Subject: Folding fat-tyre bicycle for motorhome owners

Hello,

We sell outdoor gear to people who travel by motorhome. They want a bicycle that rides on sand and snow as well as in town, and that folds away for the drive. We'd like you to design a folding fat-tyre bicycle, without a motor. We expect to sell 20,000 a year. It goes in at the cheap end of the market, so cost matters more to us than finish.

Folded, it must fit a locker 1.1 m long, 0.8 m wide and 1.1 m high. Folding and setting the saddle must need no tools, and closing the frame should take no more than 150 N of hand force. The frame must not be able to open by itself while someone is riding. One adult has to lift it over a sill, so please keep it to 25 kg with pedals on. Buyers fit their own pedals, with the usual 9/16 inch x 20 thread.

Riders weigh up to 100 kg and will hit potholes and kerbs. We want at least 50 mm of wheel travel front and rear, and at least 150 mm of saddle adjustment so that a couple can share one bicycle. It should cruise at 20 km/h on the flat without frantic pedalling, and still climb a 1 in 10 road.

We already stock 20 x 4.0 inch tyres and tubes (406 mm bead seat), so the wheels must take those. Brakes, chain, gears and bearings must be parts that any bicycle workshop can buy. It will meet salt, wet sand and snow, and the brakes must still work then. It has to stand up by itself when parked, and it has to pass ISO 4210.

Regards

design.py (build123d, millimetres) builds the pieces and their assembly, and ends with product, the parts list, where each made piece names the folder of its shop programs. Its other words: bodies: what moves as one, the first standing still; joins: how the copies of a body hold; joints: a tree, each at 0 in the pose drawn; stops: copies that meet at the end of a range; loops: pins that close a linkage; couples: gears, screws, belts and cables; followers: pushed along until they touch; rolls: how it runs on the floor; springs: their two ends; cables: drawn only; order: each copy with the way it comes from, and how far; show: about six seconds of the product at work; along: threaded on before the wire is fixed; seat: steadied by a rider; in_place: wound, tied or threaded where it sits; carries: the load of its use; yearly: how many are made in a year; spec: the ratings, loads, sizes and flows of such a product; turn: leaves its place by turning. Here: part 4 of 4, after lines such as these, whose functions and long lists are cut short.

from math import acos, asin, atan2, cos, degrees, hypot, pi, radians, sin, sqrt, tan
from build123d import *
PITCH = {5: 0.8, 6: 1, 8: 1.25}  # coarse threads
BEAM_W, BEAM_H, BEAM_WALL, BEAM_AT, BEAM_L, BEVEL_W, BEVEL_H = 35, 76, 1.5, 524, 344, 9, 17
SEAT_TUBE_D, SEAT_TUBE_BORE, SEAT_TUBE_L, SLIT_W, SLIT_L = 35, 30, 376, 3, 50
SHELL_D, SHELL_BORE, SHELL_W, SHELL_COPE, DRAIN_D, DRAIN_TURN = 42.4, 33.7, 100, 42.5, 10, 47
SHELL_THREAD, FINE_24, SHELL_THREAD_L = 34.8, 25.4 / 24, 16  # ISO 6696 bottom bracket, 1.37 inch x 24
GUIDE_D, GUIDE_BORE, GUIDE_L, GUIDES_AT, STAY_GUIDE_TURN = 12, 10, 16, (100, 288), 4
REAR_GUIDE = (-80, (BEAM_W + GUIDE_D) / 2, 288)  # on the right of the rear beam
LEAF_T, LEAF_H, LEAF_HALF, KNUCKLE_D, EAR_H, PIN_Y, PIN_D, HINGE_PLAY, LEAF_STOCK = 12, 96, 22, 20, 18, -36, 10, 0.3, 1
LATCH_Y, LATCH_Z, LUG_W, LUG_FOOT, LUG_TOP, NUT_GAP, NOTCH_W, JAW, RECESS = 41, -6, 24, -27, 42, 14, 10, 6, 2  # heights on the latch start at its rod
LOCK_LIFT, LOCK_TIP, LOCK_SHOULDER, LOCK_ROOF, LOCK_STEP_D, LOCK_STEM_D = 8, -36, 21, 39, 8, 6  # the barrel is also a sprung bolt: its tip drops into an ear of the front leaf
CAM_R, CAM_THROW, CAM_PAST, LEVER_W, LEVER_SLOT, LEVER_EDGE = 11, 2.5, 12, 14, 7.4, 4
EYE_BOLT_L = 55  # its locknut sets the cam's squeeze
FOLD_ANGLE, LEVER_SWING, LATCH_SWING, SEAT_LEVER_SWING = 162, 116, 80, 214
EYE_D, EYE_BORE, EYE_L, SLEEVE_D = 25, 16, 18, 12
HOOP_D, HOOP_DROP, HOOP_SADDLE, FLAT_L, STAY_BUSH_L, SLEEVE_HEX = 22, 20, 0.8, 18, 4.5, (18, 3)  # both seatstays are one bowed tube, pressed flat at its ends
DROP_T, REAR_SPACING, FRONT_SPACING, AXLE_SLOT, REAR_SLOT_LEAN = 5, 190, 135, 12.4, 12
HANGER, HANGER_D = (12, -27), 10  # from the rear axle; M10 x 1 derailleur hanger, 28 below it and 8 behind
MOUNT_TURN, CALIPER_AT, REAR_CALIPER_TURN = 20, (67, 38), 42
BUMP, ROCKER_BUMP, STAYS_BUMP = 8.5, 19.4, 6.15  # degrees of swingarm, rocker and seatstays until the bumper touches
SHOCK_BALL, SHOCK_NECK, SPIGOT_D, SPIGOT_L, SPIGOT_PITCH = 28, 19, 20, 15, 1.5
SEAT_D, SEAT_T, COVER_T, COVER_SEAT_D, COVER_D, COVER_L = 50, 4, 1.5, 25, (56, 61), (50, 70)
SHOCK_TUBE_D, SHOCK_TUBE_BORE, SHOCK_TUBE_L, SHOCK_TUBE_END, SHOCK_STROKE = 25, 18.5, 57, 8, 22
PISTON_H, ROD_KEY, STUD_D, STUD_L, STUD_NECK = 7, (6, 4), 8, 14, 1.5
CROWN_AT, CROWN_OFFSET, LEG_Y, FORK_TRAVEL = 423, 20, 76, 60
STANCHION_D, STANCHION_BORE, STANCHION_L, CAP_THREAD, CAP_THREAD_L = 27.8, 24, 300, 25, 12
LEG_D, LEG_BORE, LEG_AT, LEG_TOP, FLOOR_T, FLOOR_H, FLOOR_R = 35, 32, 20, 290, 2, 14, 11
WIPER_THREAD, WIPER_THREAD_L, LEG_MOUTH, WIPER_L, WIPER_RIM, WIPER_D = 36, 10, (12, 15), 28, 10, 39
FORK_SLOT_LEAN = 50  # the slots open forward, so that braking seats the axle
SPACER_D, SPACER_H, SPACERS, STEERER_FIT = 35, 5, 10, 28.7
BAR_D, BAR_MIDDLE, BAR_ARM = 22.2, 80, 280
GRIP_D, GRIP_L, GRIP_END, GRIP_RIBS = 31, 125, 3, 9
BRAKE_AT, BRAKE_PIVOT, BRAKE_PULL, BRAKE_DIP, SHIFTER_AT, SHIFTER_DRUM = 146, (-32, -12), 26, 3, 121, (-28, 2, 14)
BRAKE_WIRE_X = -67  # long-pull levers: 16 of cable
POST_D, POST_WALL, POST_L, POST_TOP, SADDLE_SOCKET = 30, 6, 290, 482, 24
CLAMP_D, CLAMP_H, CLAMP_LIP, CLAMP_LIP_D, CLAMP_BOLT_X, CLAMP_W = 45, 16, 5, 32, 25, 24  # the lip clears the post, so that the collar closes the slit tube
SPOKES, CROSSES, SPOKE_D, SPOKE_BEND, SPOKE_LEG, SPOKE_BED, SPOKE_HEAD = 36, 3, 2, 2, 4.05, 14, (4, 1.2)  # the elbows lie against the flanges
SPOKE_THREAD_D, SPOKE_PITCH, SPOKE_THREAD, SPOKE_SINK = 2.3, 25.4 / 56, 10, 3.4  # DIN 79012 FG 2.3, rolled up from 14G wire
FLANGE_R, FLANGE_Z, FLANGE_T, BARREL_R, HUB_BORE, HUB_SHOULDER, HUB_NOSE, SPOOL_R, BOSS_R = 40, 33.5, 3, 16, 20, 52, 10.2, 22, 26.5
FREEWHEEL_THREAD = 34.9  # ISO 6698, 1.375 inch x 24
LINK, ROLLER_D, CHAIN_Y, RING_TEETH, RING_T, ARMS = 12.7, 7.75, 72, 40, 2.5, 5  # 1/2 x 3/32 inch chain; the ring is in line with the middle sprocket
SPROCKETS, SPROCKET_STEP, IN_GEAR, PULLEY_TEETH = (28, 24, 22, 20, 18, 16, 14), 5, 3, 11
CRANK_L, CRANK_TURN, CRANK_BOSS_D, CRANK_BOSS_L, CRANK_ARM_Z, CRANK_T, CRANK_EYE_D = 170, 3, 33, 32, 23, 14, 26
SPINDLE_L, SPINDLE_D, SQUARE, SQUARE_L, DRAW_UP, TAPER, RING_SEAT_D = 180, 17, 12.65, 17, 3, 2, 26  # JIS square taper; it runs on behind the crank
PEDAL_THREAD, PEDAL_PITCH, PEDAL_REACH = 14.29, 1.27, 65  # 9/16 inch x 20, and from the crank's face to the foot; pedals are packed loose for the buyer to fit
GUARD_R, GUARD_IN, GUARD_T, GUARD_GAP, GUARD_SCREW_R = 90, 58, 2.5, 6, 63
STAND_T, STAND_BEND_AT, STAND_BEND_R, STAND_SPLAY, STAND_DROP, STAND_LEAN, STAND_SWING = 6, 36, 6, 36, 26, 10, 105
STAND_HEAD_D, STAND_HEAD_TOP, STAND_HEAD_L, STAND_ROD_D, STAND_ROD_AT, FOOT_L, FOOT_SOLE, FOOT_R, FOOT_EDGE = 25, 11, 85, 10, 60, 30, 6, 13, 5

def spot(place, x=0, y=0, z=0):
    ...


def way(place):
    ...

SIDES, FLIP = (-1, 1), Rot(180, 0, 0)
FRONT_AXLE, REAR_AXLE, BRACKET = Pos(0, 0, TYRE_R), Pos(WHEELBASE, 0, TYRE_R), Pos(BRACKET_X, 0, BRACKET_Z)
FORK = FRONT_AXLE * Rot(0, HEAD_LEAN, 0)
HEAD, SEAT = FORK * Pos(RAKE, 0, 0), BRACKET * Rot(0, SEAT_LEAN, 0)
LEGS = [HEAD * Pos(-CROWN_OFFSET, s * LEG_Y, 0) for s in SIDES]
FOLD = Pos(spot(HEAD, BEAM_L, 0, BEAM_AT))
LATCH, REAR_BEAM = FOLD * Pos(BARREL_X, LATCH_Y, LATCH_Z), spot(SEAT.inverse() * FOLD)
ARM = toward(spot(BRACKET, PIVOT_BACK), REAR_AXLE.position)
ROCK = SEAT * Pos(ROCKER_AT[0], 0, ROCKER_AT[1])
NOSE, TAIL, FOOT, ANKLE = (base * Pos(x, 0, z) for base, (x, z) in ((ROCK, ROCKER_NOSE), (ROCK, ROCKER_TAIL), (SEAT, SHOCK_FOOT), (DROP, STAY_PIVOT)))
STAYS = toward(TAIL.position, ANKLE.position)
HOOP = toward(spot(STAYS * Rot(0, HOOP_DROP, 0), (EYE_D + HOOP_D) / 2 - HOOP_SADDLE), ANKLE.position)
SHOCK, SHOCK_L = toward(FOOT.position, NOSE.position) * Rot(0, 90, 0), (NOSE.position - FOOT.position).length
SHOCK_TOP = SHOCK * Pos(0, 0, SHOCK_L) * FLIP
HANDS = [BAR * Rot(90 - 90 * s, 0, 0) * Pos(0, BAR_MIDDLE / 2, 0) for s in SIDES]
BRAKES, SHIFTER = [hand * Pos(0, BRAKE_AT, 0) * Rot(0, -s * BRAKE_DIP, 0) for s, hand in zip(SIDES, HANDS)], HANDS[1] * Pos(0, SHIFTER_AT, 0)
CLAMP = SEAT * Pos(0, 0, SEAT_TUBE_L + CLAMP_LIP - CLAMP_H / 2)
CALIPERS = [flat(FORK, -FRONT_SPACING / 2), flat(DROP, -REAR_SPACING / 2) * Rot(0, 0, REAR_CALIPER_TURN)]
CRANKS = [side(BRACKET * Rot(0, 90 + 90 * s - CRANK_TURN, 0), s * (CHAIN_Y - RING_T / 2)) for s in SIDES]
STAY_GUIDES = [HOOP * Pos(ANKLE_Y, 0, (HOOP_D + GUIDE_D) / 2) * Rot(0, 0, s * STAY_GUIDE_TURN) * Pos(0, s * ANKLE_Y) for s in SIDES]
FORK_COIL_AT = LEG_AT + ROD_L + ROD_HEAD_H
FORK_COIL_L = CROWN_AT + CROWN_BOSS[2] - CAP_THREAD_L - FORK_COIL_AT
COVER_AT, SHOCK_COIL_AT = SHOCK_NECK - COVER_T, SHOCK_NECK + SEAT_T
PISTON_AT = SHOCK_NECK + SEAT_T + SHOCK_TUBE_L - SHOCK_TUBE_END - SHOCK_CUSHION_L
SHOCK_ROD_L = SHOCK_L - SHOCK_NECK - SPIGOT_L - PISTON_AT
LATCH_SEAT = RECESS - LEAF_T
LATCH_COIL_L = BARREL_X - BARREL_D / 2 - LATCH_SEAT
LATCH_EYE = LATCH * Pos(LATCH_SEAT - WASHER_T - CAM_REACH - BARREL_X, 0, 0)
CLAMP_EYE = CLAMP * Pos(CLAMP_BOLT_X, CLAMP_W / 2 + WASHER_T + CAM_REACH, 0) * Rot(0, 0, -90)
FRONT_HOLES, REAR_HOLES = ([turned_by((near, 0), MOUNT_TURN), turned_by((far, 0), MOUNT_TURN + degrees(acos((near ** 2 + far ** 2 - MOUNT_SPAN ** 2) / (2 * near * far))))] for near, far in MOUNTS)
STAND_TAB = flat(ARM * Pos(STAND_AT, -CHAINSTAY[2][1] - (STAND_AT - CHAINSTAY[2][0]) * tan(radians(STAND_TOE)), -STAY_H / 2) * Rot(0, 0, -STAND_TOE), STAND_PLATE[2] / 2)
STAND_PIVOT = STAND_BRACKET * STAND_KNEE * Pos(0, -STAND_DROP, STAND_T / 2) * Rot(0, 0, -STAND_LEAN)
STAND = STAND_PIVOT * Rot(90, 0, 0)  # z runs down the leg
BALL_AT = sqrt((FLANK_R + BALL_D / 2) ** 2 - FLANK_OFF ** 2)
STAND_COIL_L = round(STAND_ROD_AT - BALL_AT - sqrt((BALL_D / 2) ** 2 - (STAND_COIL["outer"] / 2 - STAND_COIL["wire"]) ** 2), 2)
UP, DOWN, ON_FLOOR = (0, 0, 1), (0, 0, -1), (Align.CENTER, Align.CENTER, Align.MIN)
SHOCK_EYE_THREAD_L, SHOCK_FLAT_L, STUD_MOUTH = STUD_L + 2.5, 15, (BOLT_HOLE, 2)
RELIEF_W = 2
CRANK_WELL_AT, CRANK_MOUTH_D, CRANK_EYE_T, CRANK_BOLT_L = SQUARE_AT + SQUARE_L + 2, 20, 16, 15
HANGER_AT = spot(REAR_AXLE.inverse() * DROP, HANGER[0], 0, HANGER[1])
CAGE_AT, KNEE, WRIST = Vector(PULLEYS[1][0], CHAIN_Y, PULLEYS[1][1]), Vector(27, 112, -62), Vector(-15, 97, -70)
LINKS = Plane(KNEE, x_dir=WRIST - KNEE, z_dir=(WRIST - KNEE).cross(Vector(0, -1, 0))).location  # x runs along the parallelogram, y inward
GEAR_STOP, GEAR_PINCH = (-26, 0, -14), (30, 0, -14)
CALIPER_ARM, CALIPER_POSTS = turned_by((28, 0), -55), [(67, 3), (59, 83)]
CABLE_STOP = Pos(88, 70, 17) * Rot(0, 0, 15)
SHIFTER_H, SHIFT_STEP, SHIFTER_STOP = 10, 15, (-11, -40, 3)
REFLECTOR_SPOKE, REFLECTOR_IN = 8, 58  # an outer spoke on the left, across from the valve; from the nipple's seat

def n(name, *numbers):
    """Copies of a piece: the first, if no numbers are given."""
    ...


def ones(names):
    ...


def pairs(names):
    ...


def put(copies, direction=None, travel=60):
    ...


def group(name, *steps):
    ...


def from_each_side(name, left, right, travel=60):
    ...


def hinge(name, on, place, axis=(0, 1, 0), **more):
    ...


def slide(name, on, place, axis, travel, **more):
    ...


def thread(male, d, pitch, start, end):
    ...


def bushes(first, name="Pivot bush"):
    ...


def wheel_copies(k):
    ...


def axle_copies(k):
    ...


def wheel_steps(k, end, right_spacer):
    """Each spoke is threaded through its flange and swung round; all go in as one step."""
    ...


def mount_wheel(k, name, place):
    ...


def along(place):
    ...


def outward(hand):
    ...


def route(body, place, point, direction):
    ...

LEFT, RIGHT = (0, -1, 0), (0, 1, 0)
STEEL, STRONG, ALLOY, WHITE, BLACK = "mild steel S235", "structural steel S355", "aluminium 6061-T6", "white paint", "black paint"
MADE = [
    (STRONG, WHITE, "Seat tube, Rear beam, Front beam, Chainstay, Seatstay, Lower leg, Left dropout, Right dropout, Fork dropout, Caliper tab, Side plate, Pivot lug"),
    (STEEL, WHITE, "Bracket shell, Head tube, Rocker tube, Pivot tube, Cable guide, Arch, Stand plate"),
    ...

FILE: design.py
STANDARD = {  # rotor, caliper, rod, stay and stand screws come with a thread-locking patch; the axles' fine nuts are ISO 8673 and 8675
    "Hinge clip": "DIN6799 8", "Lock clip": "DIN6799 5", "Lever rivet": f"RIVET 6x{LEVER_W}", "Small locknut": "ISO7040 M6", "Locknut": "ISO7040 M8", "Main bolt": "ISO4762 M8x100", "Saddle bolt": "ISO4762 M8x60",
    "Rocker bolt": "ISO7380 M8x70", "Shock bolt": "ISO7380 M8x50", "Stay bolt": "ISO7380 M8x16",
    "Rod screw": "ISO7380 M6x16", "Cap screw": "ISO7380 M6x35", "Stem screw": "ISO4762 M5x20", "Rotor screw": "ISO7380 M5x10", "Bearing outer ring": "BEARING 6001-2RS",
    "Bearing inner ring": "BEARING 6001-2RS", "Hub locknut": "ISO4035 M12x1.25", "Axle washer": "ISO7089 M12", "Axle nut": "ISO4032 M12x1.25", "Caliper screw": "ISO4762 M6x14",
    "Guard screw": "TAPPING 3.5x9.5", "Stand screw": "ISO4762 M6x10", "Stand bolt": "ISO7380 M6x35", "Stand ball": "BALL 8"}
UNITS = [  # as sold; its pieces with their finish, material and grams
    (f"eye bolt DIN 444 M6x{EYE_BOLT_L}", ("Eye bolt", "zinc steel", "steel", 15)),
    ("crank bolt M8 x 1 x 15, flange head", ("Crank bolt", "zinc steel", "steel", 18)),
    ("sprung saddle with rails, rear reflector and clamp for a 25.4 pin", ("Saddle", "black plastic", "PP", 400), ("Saddle frame", BLACK, "steel", 330), ("Rear reflector", "red plastic", "PA6", 20)),
    ("front reflector with clip for a 32 bar", ("Front reflector", "white plastic", "PA6", 20)),
    ("clip-on spoke reflector", ("Wheel reflector", "white plastic", "PA6", 15)),
    ("threadless headset ZS44 1 1/8 inch, ball bearing", ("Headset cup", BLACK, "steel", 40), ("Crown race", BLACK, "steel", 20), ("Top race", BLACK, "steel", 20)),
    ("star nut 1 1/8 inch M6", ("Star nut", "zinc steel", "steel", 10)),
    ("long-pull brake lever for a 22.2 bar, with return spring", ("Brake bracket", BLACK, "aluminium", 60), ("Brake blade", "aluminium", "aluminium", 40)),
    ("7-speed indexed thumb shifter", ("Shifter", "black plastic", "PA6", 50), ("Shift lever", "black plastic", "PA6", 15)),
    ("cable disc brake calipers, front and rear, I.S. mounts for 160 rotors, with return springs", ("Caliper", BLACK, "aluminium", 170), ("Rear caliper", BLACK, "aluminium", 175),
     ("Caliper arm", BLACK, "steel", 30)),
    ("wiper seal 28 x 34 x 4/7", ("Wiper seal", "black rubber", "rubber CR", 2)),
    ("tyre 20 x 4.0 (100-406)", ("Tyre", "black rubber", "rubber", 1300)),
    ("inner tube 20 x 4.0 with Schrader valve", ("Inner tube", "black rubber", "rubber", 380)),
    ("rubber rim tape 20 inch x 64", ("Rim tape", "black rubber", "rubber", 60)),
    ("spoke nipple 14G", ("Nipple", "nickel", "brass", 1)),
    ("sealed bottom bracket 1.37 x 24, 100 x 180, square taper", ("Bracket cartridge", BLACK, "steel", 160), ("Bracket cup", BLACK, "steel", 30), ("Spindle", "blackened steel", "steel", 250)),
    ("roller chain 1/2 x 3/32 inch, 118 links", ("Chain", "blackened steel", "steel", 310)),
    ("7-speed screw-on freewheel 14-28", ("Freewheel", "blackened steel", "steel", 460)),
    ("7-speed rear derailleur", ("Derailleur", BLACK, "steel", 200), ("Derailleur cage", BLACK, "steel", 110))]

THREADS = {
    "Eye bolt": [thread(True, 6, 1, (EYE_BOLT_L - 18, 0, 0), (EYE_BOLT_L, 0, 0))],
    "Crank bolt": [thread(True, 8, 1, (0, 0, 0), (0, 0, -CRANK_BOLT_L))],
    **{name: [thread(False, 6, 1, (x, y, 0), (x, y, -10)) for x, y in holes] for name, holes in (("Caliper", FRONT_HOLES), ("Rear caliper", REAR_HOLES))},
    "Star nut": [thread(False, 6, 1, (0, 0, 0), (0, 0, 12))],
    "Nipple": [thread(False, SPOKE_THREAD_D, SPOKE_PITCH, (0, 0, -SPOKE_THREAD + 1), (0, 0, 2))],
    "Spindle": [thread(False, 8, 1, (0, 0, s * SPINDLE_L / 2), (0, 0, s * (SPINDLE_L / 2 - 22))) for s in SIDES],
    "Bracket cartridge": [{**thread(True, SHELL_THREAD, FINE_24, (0, 0, -SHELL_W / 2), (0, 0, 14 - SHELL_W / 2)), "hand": "left"}],
    "Bracket cup": [thread(True, SHELL_THREAD, FINE_24, (0, 0, 0), (0, 0, -14))],
    "Freewheel": [thread(False, FREEWHEEL_THREAD, FINE_24, (0, 0, -HUB_SHOULDER), (0, 0, -HUB_SHOULDER - 12))],
    "Derailleur": [thread(True, HANGER_D, 1, *(HANGER_AT + (0, REAR_SPACING / 2 + t, 0) for t in (DROP_T, 0)))],
    "Stanchion": [thread(False, CAP_THREAD, 1, (0, 0, z), (0, 0, z + CAP_THREAD_L + 3)) for z in (0, STANCHION_L - CAP_THREAD_L - 3)],
    **{name: [thread(True, CAP_THREAD, 1, (0, 0, -CAP_THREAD_L), (0, 0, -RELIEF_W))] for name in ("Fork cap", "Fork plug")},
    "Wiper bush": [thread(True, WIPER_THREAD, 1, (0, 0, -WIPER_THREAD_L), (0, 0, -RELIEF_W))],
    "Lower leg": [thread(False, WIPER_THREAD, 1, (0, 0, LEG_TOP), (0, 0, LEG_TOP - LEG_MOUTH[0]))],
    "Shock rod": [thread(True, STUD_D, PITCH[STUD_D], (0, 0, -SHOCK_ROD_L - STUD_L), (0, 0, -SHOCK_ROD_L - STUD_NECK))],
    "Shock eye": [thread(True, SPIGOT_D, SPIGOT_PITCH, (0, 0, SHOCK_NECK + SEAT_T), (0, 0, SHOCK_NECK + SPIGOT_L)),
                  thread(False, STUD_D, PITCH[STUD_D], (0, 0, SHOCK_NECK + SPIGOT_L), (0, 0, SHOCK_NECK + SPIGOT_L - SHOCK_EYE_THREAD_L))],
    "Shock tube": [thread(False, SPIGOT_D, SPIGOT_PITCH, (0, 0, 0), (0, 0, SPIGOT_L))]}

PIECES = {name: {"folder": name.lower().replace(" ", "_"), "material": material, "finish": finish} for material, finish, names in MADE for name in names.split(", ")}
PIECES |= {name: {"bought": sold} for name, sold in STANDARD.items()}
PIECES |= {name: {"bought": sold, "finish": finish, "material": material, "grams": grams} for sold, *parts in UNITS for name, finish, material, grams in parts}
for name, threads in THREADS.items():
    PIECES[name]["threads"] = threads
for name in ("Outer spoke", "Inner spoke"):
    PIECES[name]["flexible"] = True
for name in ("Black spacer", "Bright spacer"):
    PIECES[name]["folder"] = "headset_spacer"
for finish, names in (("black zinc flake", "Axle nut, Axle washer, Stem screw, Stand screw, Stand bolt, Cap screw, Guard screw, Saddle bolt, Main bolt"),
                      ("zinc steel", "Rocker bolt, Shock bolt, Stay bolt, Caliper screw, Rod screw"), ("stainless steel", "Hinge clip, Lock clip"), ("black stainless steel", "Rotor screw")):
    for name in names.split(", "):
        PIECES[name]["finish"] = finish

WELDS = [  # MIG, in a jig
    *((a, b) for a, others in (("Seat tube-1", ones("Bracket shell, Rear beam")), ("Rear beam-1", ["Rear leaf-1", "Cable guide-5"]), ("Bracket shell-1", pairs("Pivot lug")),
                               ("Front beam-1", ones("Head tube, Front leaf") + pairs("Cable guide")), ("Pivot tube-1", pairs("Chainstay")), ("Chainstay-1", ones("Left dropout, Stand plate")),
                               ("Chainstay-2", ["Right dropout-1"]), ("Seatstay-1", ["Rocker tube-2", *n("Cable guide", 3, 4)]), ("Arch-1", pairs("Lower leg")), ("Caliper tab-1", ones("Lower leg, Leg floor")),
                               ("Right crank-1", ["Chainring-1"])) for b in others),
    *((a, b) for a in pairs("Side plate") for b in ones("Seat tube, Bracket shell, Rear beam, Rear leaf, Rocker tube")),
    *((f"Lower leg-{k}", f"{b}-{k}") for k in (1, 2) for b in ("Leg floor", "Fork dropout"))]
BUSHED_EYES = {"Long bush": ["Pivot tube-1", *pairs("Rocker tube")], "Pivot bush": pairs("Shock eye"), "Stay bush": ["Seatstay-1"]}
PRESSED = [  # grips, bumpers, cushions and foot are stretched on, and the star nut bites with its teeth
    *((f"{name}-{2 * k + j}", eye) for name, eyes in BUSHED_EYES.items() for k, eye in enumerate(eyes) for j in (1, 2)),
    *((a, b) for k in (1, 2) for a, b in ((f"Stanchion-{k}", "Crown-1"), (f"Headset cup-{k}", "Head tube-1"), (f"Grip-{k}", "Handlebar-1"),
                                          (f"Fork bumper-{k}", f"Fork rod-{k}"), (f"Fork cushion-{k}", f"Fork rod-{k}"), (f"Wiper seal-{k}", f"Wiper bush-{k}"),
                                          (f"Bearing outer ring-{k}", "Front hub-1"), (f"Bearing outer ring-{k + 2}", "Rear hub-1"))),
    *(("Steerer-1", b) for b in ones("Crown, Crown race, Star nut")), *(("Stand rod-1", b) for b in ones("Stand head, Stand foot")), *((a, "Shock rod-1") for a in ones("Shock bumper, Shock cushion"))]
# The controls' pinch screws belong to their units and are drawn as part of them; the reflectors' own fixings aren't drawn
CLAMPED = [("Stem-1", "Steerer-1"), ("Seat clamp-1", "Seat tube-1"), ("Saddle frame-1", "Seat post-1"), *(("Handlebar-1", b) for b in ones("Stem, Face plate, Shifter, Front reflector") + pairs("Brake bracket")),
           ("Saddle frame-1", "Rear reflector-1"), *((f"Outer spoke-{(k - 1) * SPOKES // 2 + REFLECTOR_SPOKE + 1}", f"Wheel reflector-{k}") for k in (1, 2))]
LOCKED = [("Shock eye-1", "Shock tube-1")]  # high-strength anaerobic thread lock on the M20, as no spanner reaches the tube inside the coil
STEER, POST, PLUNGE = way(HEAD), way(SEAT), way(SHOCK)
LATCH_OPEN, LATCH_OUT, LATCH_UP = {"latch lever": LEVER_SWING}, {"latch.turn": -LATCH_SWING}, {"latch.slide": LOCK_LIFT}
BRAKE_RATIO = (BRAKE_PIVOT[0] - BRAKE_WIRE_X) / hypot(*CALIPER_ARM)
under_beam = lambda y: [
    route("steering", HEAD, (-112, 75 + y, 565), (0, -0.1, -1)), route("front half", HEAD, (-10, 36 + y, 468), (1, -0.4, 0)),
    *(route("front half", HEAD, (x, y, BEAM_AT - (BEAM_H + GUIDE_D) / 2), (1, 0, 0)) for x in GUIDES_AT), route("frame", FOLD, (0, 14 + y, -LEAF_H / 2 - 8), (1, 0.4, 0)),
    route("frame", SEAT, (-140, 28, 256 + y), (1, 0, 0.7)), *(route("frame", SEAT, (x, REAR_GUIDE[1] - inward, REAR_GUIDE[2] + y), (1, 0, 0)) for x, inward in ((REAR_GUIDE[0], 0), (0, 2.5))),
    route("seatstays", STAYS, (0, 4 * y, (EYE_D + GUIDE_D) / 2), (1, y / 3, -0.1))]
on_stay = [route("seatstays", guide, (0, 0, 0), (1, 0, 0)) for guide in STAY_GUIDES]
HOUSINGS = [
    [route("steering", BRAKES[0], (BRAKE_WIRE_X, -60, 0), LEFT), route("steering", HEAD, (-98, -45, 595), (0.3, 0, -1)), route("steering", HEAD, (-12, -104, 425), (0.2, -0.1, -1)),
     route("fork legs", HEAD, (18, -92, 250), (0.2, 0.1, -1)), route("fork legs", CALIPERS[0] * CABLE_STOP, (0, 24, 0), LEFT)],
    [route("steering", BRAKES[1], (BRAKE_WIRE_X, -60, 0), LEFT), *under_beam(-2.4), on_stay[0], route("swingarm", CALIPERS[1] * CABLE_STOP, (0, 24, 0), LEFT)],
    [route("steering", SHIFTER * Pos(SHIFTER_DRUM), SHIFTER_STOP, LEFT), *under_beam(2.4), on_stay[1],
     route("swingarm", REAR_AXLE, (45, KNEE.Y, 45), (1, 0.1, -0.8)), route("swingarm", REAR_AXLE * LINKS, GEAR_STOP, (1, 0, 0))]]
WIRE_ENDS = [*(([route(f"{end} brake", brake, (BRAKE_WIRE_X, -24, 0), LEFT)], [route(f"{end} caliper", caliper * Pos(CALIPER_AT), (*CALIPER_ARM, 17), LEFT)]) for end, brake, caliper in zip(("front", "rear"), BRAKES, CALIPERS)),
             ([route("shift lever", SHIFTER * Pos(SHIFTER_DRUM), (SHIFTER_STOP[0], 0, SHIFTER_H), LEFT)], [route("swingarm", REAR_AXLE * LINKS, GEAR_PINCH, (1, 0, 0))])]

product = {
    "name": "Folding full-suspension fat-tyre bicycle",
    "yearly": 20000,
    "pieces": PIECES,
    "bodies": {
        "frame": ["Seat tube-1"],
        "front half": ones("Head tube, Front beam, Front leaf, Hinge pin, Hinge clip") + pairs("Cable guide, Headset cup"),
        "steering": ones("Crown, Steerer, Crown race, Top race, Stem, Star nut, Top cap, Cap screw, Face plate, Handlebar, Shifter, Front reflector") + pairs("Stanchion, Fork cap, Fork plug, Fork spring, Grip, Brake bracket")
        + n("Black spacer", *range(1, 5)) + n("Bright spacer", *range(1, SPACERS - 3)) + n("Stem screw", *range(1, 7)),
        "fork legs": ones("Arch, Caliper tab, Front axle, Front bearing spacer") + axle_copies(1)
        + pairs("Lower leg, Leg floor, Wiper bush, Wiper seal, Fork dropout, Fork rod, Fork bumper, Fork cushion, Rod screw, Axle spacer"),
        "front wheel": ["Front hub-1", *wheel_copies(1)],
        "swingarm": ones("Pivot tube, Left dropout, Right dropout, Rear axle, Rear bearing spacer, Freewheel spacer, Derailleur, Derailleur cage, Chain, Stand plate, Stand bracket")
        + pairs("Chainstay, Long bush, Stay sleeve, Stay bolt, Stand screw") + ["Axle spacer-3"] + axle_copies(2),
        "rear wheel": ["Rear hub-1", "Freewheel-1", *wheel_copies(2)],
        "seatstays": ["Seatstay-1", "Rocker tube-2"] + n("Cable guide", 3, 4) + n("Long bush", 5, 6) + pairs("Stay bush"),
        "rocker": pairs("Rocker, Upper shock spacer") + n("Rocker sleeve", 1, 2, 3) + n("Rocker bolt", 1, 2, 3) + n("Locknut", 2, 3, 4),
        "shock body": ones("Shock eye, Spring seat, Shock tube, Lower shock cover, Shock spring") + pairs("Pivot bush"),
        "shock plunger": ["Shock eye-2", "Spring seat-2"] + ones("Upper shock cover, Shock rod, Shock bumper, Shock cushion") + n("Pivot bush", 3, 4),
        "cranks": ones("Spindle, Left crank, Right crank, Chainring, Chain guard") + pairs("Crank bolt") + n("Guard screw", *range(1, ARMS + 1)),
        "latch": ones("Latch barrel, Lock clip, Eye bolt, Lever rivet, Latch spring") + ["Small locknut-3"], "latch lever": ["Latch lever-1"], "latch washer": ["Cam washer-1"],
        "seat lever": ["Cam lever-1"], "seat": ones("Seat post, Saddle, Saddle frame, Rear reflector, Saddle bolt") + ["Locknut-6"],
        "stand": ones("Stand head, Stand bolt, Stand spring, Stand rod, Stand foot") + ["Small locknut-2"], "stand detent": ["Stand ball-1"],
        "front brake": ["Brake blade-1"], "rear brake": ["Brake blade-2"], "front caliper": ["Caliper arm-1"], "rear caliper": ["Caliper arm-2"], "shift lever": ["Shift lever-1"]},
    "joins": [[*pair, kind] for kind, joined in (("weld", WELDS), ("press", PRESSED), ("clamp", CLAMPED), ("glue", LOCKED)) for pair in joined],

    "joints": [
        # The user holds the bicycle up while he folds it; it stops where the front tyre meets the left crank
        hinge("front half", "frame", FOLD * Pos(0, PIN_Y, 0), UP, range=[0, FOLD_ANGLE], after={**LATCH_OPEN, **LATCH_OUT, **LATCH_UP, "stand": -STAND_SWING}, holds_by=["Cam washer-1", "Front leaf-1"]),
        # The barrel can be lifted out of the ear only once the rod is swung out of its notch
        {**hinge("latch", "frame", LATCH, UP, range={"turn": [-LATCH_SWING, 0], "slide": [0, LOCK_LIFT]}, after={**LATCH_OPEN, **LATCH_OUT}), "type": "turn-slide"},
        hinge("latch lever", "latch", LATCH_EYE, -way(LATCH_EYE), range=[0, LEVER_SWING], holds_by=ones("Latch lever, Cam washer")),
        slide("latch washer", "latch", LATCH_EYE, -along(LATCH_EYE), [0, 2 * CAM_THROW]),
        hinge("seat lever", "frame", CLAMP_EYE, -POST, range=[0, SEAT_LEVER_SWING], holds_by=["Cam lever-1", "Cam washer-2"]),
        # The post also turns in its tube while the clamp is open; in use 75 of it stay inside
        slide("seat", "frame", CLAMP, POST, [SEAT_TUBE_L + CLAMP_LIP + SADDLE_SOCKET - POST_TOP, POST_L + SEAT_TUBE_L + CLAMP_LIP - POST_TOP], comes_out=True, after={"seat lever": 120}, holds_by=ones("Seat tube, Seat post")),
        hinge("steering", "front half", HEAD * Pos(0, 0, BEAM_AT), STEER, range=[-90, 90], holds_by="hand"),  # only the cables end this range
        slide("fork legs", "steering", HEAD * Pos(-CROWN_OFFSET, 0, LEG_TOP), STEER, [0, FORK_TRAVEL], holds_by="load"),
        hinge("front wheel", "fork legs", FRONT_AXLE, LEFT),
        hinge("swingarm", "frame", ARM, LEFT, range=[0, BUMP], holds_by="load"),
        hinge("seatstays", "swingarm", ANKLE, range=[0, STAYS_BUMP]), hinge("rocker", "frame", ROCK, range=[-ROCKER_BUMP, 0]),
        hinge("shock body", "frame", FOOT),  # the linkage rocks it half a degree and back, so it has no range of its own
        slide("shock plunger", "shock body", SHOCK * Pos(0, 0, PISTON_AT), -PLUNGE, [0, SHOCK_STROKE + 0.5]),
        hinge("rear wheel", "swingarm", REAR_AXLE, LEFT), hinge("cranks", "frame", BRACKET, LEFT),
        hinge("stand", "swingarm", STAND_PIVOT, -way(STAND_PIVOT), range=[-STAND_SWING, 0], holds_by=ones("Stand ball, Stand bracket")),
        slide("stand detent", "stand", STAND * Pos(0, 0, BALL_AT), way(STAND), [0, 9]),
        *(hinge(f"{end} brake", "steering", p * Pos(BRAKE_PIVOT), -way(p), range=[0, BRAKE_PULL], holds_by="hand") for end, p in zip(("front", "rear"), BRAKES)),
        *(hinge(f"{end} caliper", on, p * Pos(*CALIPER_AT, 12), LEFT, range=[0, BRAKE_PULL * BRAKE_RATIO]) for end, on, p in zip(("front", "rear"), ("fork legs", "swingarm"), CALIPERS)),
        hinge("shift lever", "steering", SHIFTER * Pos(SHIFTER_DRUM), way(SHIFTER), range=[-SHIFT_STEP * IN_GEAR, SHIFT_STEP * (len(SPROCKETS) - 1 - IN_GEAR)], holds_by=ones("Shift lever, Shifter"))],
    "stops": [{"joint": joint, "at": at, "between": ones(between)} for joint, at, between in (
        ("front half", 0, "Front leaf, Rear leaf"), ("latch lever", 0, "Latch lever, Front beam"), ("latch lever", LEVER_SWING, "Latch lever, Eye bolt"),
        ("fork legs", 0, "Fork cushion, Fork plug"), ("fork legs", FORK_TRAVEL, "Fork bumper, Fork plug"),
        ("latch.slide", 0, "Lock clip, Rear leaf"), ("latch.slide", LOCK_LIFT, "Latch barrel, Rear leaf"),
        ("swingarm", 0, "Shock cushion, Shock tube"), ("swingarm", BUMP, "Shock bumper, Shock tube"), ("stand", 0, "Stand head, Stand bracket"), ("stand", -STAND_SWING, "Stand head, Stand bracket"))],
    "loops": [{"between": [body, "rocker"], "at": place.position, "axis": RIGHT} for body, place in (("seatstays", TAIL), ("shock plunger", NOSE))],
    "couples": [{"follows": "rear wheel", "drive": "cranks", "between": ones("Freewheel, Chainring"), "belt": "Chain-1"},
                *({"follows": f"{end} caliper", "drive": f"{end} brake", "ratio": BRAKE_RATIO, "cable": True} for end in ("front", "rear"))],
    "followers": [{"joint": "latch washer", "between": ones("Cam washer, Latch lever"), "toward": 1}, {"joint": "stand detent", "between": ones("Stand ball, Stand bracket"), "toward": -1}],
    "springs": [
        *({"copy": f"Fork spring-{k}", "from": ["fork legs", spot(leg, z=FORK_COIL_AT)], "to": ["steering", spot(leg, z=FORK_COIL_AT + FORK_COIL_L)]} for k, leg in enumerate(LEGS, 1)),
        {"copy": "Shock spring-1", "from": ["shock body", spot(SHOCK, z=SHOCK_COIL_AT)], "to": ["shock plunger", spot(SHOCK_TOP, z=SHOCK_COIL_AT)]},
        {"copy": "Latch spring-1", "from": ["latch washer", spot(FOLD, LATCH_SEAT, LATCH_Y, LATCH_Z)], "to": ["latch", spot(FOLD, LATCH_SEAT + LATCH_COIL_L, LATCH_Y, LATCH_Z)]},
        {"copy": "Lock spring-1", "from": ["latch", spot(LATCH, z=LOCK_SHOULDER)], "to": ["frame", spot(LATCH, z=LOCK_ROOF)]},
        {"copy": "Stand spring-1", "from": ["stand detent", spot(STAND, z=STAND_ROD_AT - STAND_COIL_L)], "to": ["stand", spot(STAND, z=STAND_ROD_AT)]}],
    "rolls": {"along": [-1, 0, 0], "wheels": [["front wheel", "Tyre-1"], ["rear wheel", "Tyre-2"]], "driven_by": "rear wheel"},
    "cables": [{"d": d, "finish": finish, "through": through} for housing, (hand, arm) in zip(HOUSINGS, WIRE_ENDS)
               for d, finish, through in ((4.5, "black plastic", housing), (1.6, "stainless steel", [*hand, *housing, *arm]))],
    "order": [
        # Every weldment is welded, reamed, tapped and coated before anything is fitted to it; here each is welded where it is first needed
        put("Seat tube-1"), put("Bracket shell-1", -POST), put("Rear beam-1", -along(SEAT)), put("Rear leaf-1", (-1, 0, 0)), *from_each_side("Side plate", 1, 2),
        put("Rocker tube-1", LEFT), put(pairs("Pivot lug"), (1, 0, 0)), put("Cable guide-5", RIGHT, 20),
        group("front half", put("Head tube-1"), put("Front beam-1", along(HEAD)), put("Front leaf-1", (1, 0, 0)), put(pairs("Cable guide"), -STEER, 20)),
        put("@front half", (-1, 0, 0)), put("Hinge pin-1", UP, 110), put("Hinge clip-1", (-1, 0, 0), 20), put("Lock spring-1", DOWN, 100), put("Latch barrel-1", DOWN, 100), put("Lock clip-1", (-1, 0, 0), 20),
        *(group(f"lever {k}", put(f"Eye bolt-{k}"), put(handle, -along(p), 30), put(f"Lever rivet-{k}", way(p), 25), put(f"Cam washer-{k}", along(p), 45),
                *[put("Latch spring-1", along(p), 45)] * (k == 1)) for k, p, handle in ((1, LATCH_EYE, "Latch lever-1"), (2, CLAMP_EYE, "Cam lever-1"))),
        put("@lever 1", (-1, 0, 0)), put("Small locknut-3", (1, 0, 0), 20), put("Seat clamp-1", POST, 30), put("@lever 2", RIGHT), put("Small locknut-1", LEFT, 30), *bushes(3, "Long bush"),
        group("swingarm", put("Pivot tube-1"), put(pairs("Chainstay"), along(ARM)), put(ones("Left dropout, Right dropout"), along(ARM)), put("Stand plate-1", -way(ARM)), *bushes(1, "Long bush"), put("Main sleeve-1", LEFT, 90)),
        put("@swingarm", (1, 0, 0)), put("Main bolt-1", LEFT, 110), put("Locknut-1", RIGHT, 20),
        group("shock top", put("Shock eye-2"), *bushes(3), put("Rocker sleeve-3", LEFT), *from_each_side("Upper shock spacer", 1, 2, 30), put("Upper shock cover-1", -PLUNGE, 20), put("Spring seat-2", -PLUNGE, 80)),
        group("shock rod", put("Shock rod-1"), put("Shock cushion-1", PLUNGE, 70)),
        group("shock", put("Shock tube-1"), put("@shock rod", -PLUNGE, 125), put("Shock bumper-1", PLUNGE), put("Spring seat-1", -PLUNGE, 20), put("Lower shock cover-1", -PLUNGE), put("Shock spring-1", PLUNGE, 120),
              put("@shock top", PLUNGE, 120), put("Shock eye-1", -PLUNGE, 30), *bushes(1), put("Shock sleeve-1", LEFT), *from_each_side("Lower shock spacer", 1, 2, 30)),
        put("@shock", -along(SHOCK), 100), put("Shock bolt-1", LEFT), put("Locknut-5", RIGHT, 20),
        group("seatstays", put("Rocker tube-2"), put("Seatstay-1", along(STAYS * Rot(0, HOOP_DROP, 0))), put(n("Cable guide", 3, 4), way(HOOP), 20), *bushes(5, "Long bush"), *bushes(1, "Stay bush"),
              put("Rocker sleeve-2", LEFT), *from_each_side("Stay sleeve", 2, 1, 30)),
        put("@seatstays", way(STAYS), 80), *from_each_side("Stay bolt", 1, 2),
        put("Rocker sleeve-1", LEFT), *from_each_side("Rocker", 1, 2, 30), put(n("Rocker bolt", 1, 2, 3), LEFT, 80), put(n("Locknut", 2, 3, 4), RIGHT, 20),
        *(group(f"leg {k}", put(f"Lower leg-{k}"), put(f"Leg floor-{k}", -STEER), put(f"Fork dropout-{k}", -along(HEAD))) for k in (1, 2)),
        group("fork legs", put("@leg 1"), put("Caliper tab-1", along(HEAD)), put("Arch-1", -along(HEAD)), put("@leg 2", along(HEAD))),
        *(group(f"rod {k}", put(f"Fork rod-{k}"), put(f"Fork cushion-{k}", -STEER, 150), put(f"Fork plug-{k}", -STEER, 150), put(f"Fork bumper-{k}", -STEER)) for k in (1, 2)),
        *(group(f"wiper {k}", put(f"Wiper bush-{k}"), put(f"Wiper seal-{k}", STEER, 20)) for k in (1, 2)),
        # A long key through the open stanchion holds each rod while its screw is tightened; the springs go in afterwards
        group("fork", put("Crown-1"), put("Steerer-1", -STEER, 290), put(pairs("Stanchion"), -STEER), *(put(f"@wiper {k}", -STEER, 200) for k in (1, 2)), put("@rod 1", -STEER), put("@rod 2", -STEER),
              put("@fork legs", -STEER, 300), put(pairs("Rod screw"), -STEER, 30), put(pairs("Fork spring"), STEER, 310), put(pairs("Fork cap"), STEER, 20), put("Star nut-1", STEER, 40), put("Crown race-1", STEER, 260)),
        put("Headset cup-1", -STEER, 20), put("Headset cup-2", STEER, 20), put("@fork", -STEER, 260),
        *(put(copy, STEER, 110) for copy in ["Top race-1", *n("Black spacer", *range(1, 5)), *n("Bright spacer", *range(1, SPACERS - 3)), *ones("Stem, Top cap, Cap screw")]),
        put(pairs("Stem screw"), LEFT, 40), put("Handlebar-1", -along(HEAD)), put("Face plate-1", -along(HEAD)), put(n("Stem screw", 3, 4, 5, 6), -along(HEAD), 30),
        put("Front reflector-1", LEFT, 300), put(ones("Shifter, Shift lever"), outward(HANDS[1]), 200),
        *(step for k, hand in enumerate(HANDS, 1) for step in (put([f"Brake bracket-{k}", f"Brake blade-{k}"], outward(hand), 200), put(f"Grip-{k}", outward(hand), 130))),
        group("front wheel", *wheel_steps(1, "Front", "Axle spacer-2")), *mount_wheel(1, "front wheel", FORK * Rot(0, FORK_SLOT_LEAN, 0)),
        group("rear wheel", *wheel_steps(2, "Rear", "Freewheel spacer-1"), put("Freewheel-1", RIGHT, 70)), *mount_wheel(2, "rear wheel", ARM * Rot(0, REAR_SLOT_LEAN, 0)),
        put(ones("Bracket cartridge, Spindle"), RIGHT, 160), put("Bracket cup-1", LEFT),
        group("chainset", put("Right crank-1"), put("Chainring-1", LEFT, 20),
              {**put("Chain guard-1", along(CRANKS[1]), 290), "turn": {"at": spot(CRANKS[1], 68, 0, RING_T + GUARD_GAP), "axis": outward(CRANKS[1]), "angle": 15}}, put(n("Guard screw", *range(1, ARMS + 1)), LEFT, 20)),
        put("@chainset", RIGHT), put("Left crank-1", LEFT), *from_each_side("Crank bolt", 1, 2, 40), put(ones("Derailleur, Derailleur cage"), RIGHT, 80), {"put": ["Chain-1"], "in_place": "threaded"},
        group("stand", put("Stand bracket-1"), put("Stand head-1", way(STAND)), put("Stand bolt-1", way(STAND_PIVOT)), put("Small locknut-2", -way(STAND_PIVOT), 20),
              *(put(copy, way(STAND), 90) for copy in ones("Stand ball, Stand spring, Stand rod, Stand foot"))),
        put("@stand", -way(ARM), 40), put(pairs("Stand screw"), way(STAND_TAB), 20), put("Seat post-1", POST, 210),
        put(ones("Saddle, Saddle frame, Rear reflector"), POST), put("Saddle bolt-1", LEFT, 70), put("Locknut-6", RIGHT, 20)],
    "show": [{"move": {"stand": -STAND_SWING}, "seconds": 0.6}, {"move": {"cranks": 180, "steering": 7}, "seconds": 1.4, "steady": True},
             {"move": {"front brake": BRAKE_PULL, "rear brake": BRAKE_PULL, "steering": 0, "fork legs": 45, "swingarm": 6}, "seconds": 0.7},
             {"move": {"front brake": 0, "rear brake": 0, "fork legs": 0, "swingarm": 0}, "seconds": 0.6},
             {"move": LATCH_OPEN, "seconds": 0.6}, {"move": LATCH_OUT, "seconds": 0.4}, {"move": LATCH_UP, "seconds": 0.3}, {"move": {"front half": FOLD_ANGLE - 5}, "seconds": 1.8}],
    "seat": "Saddle-1",
    "carries": [{"on": ["Saddle-1"], "newtons": 1000}],
    "spec": {"size": [1670, 650, 1000], "grams": 26000, "mates": [["Left crank-1", "9/16-20 LH"], ["Right crank-1", "9/16-20"]],
             "work": [{"drive": "cranks", "by": "foot", "out": "rear wheel", "travel": 360 * RING_TEETH / SPROCKETS[IN_GEAR], "newtons": 30000}],
             "loads": [{"on": "Right crank-1", "newtons": 1000, "way": DOWN, "at": spot(CRANKS[1], CRANK_L, 0, CRANK_ARM_Z + CRANK_EYE_T / 2 + PEDAL_REACH)},
                       {"on": "Handlebar-1", "newtons": 500, "way": DOWN, "at": spot(HANDS[0], y=BAR_ARM - GRIP_L / 2)}]},
}
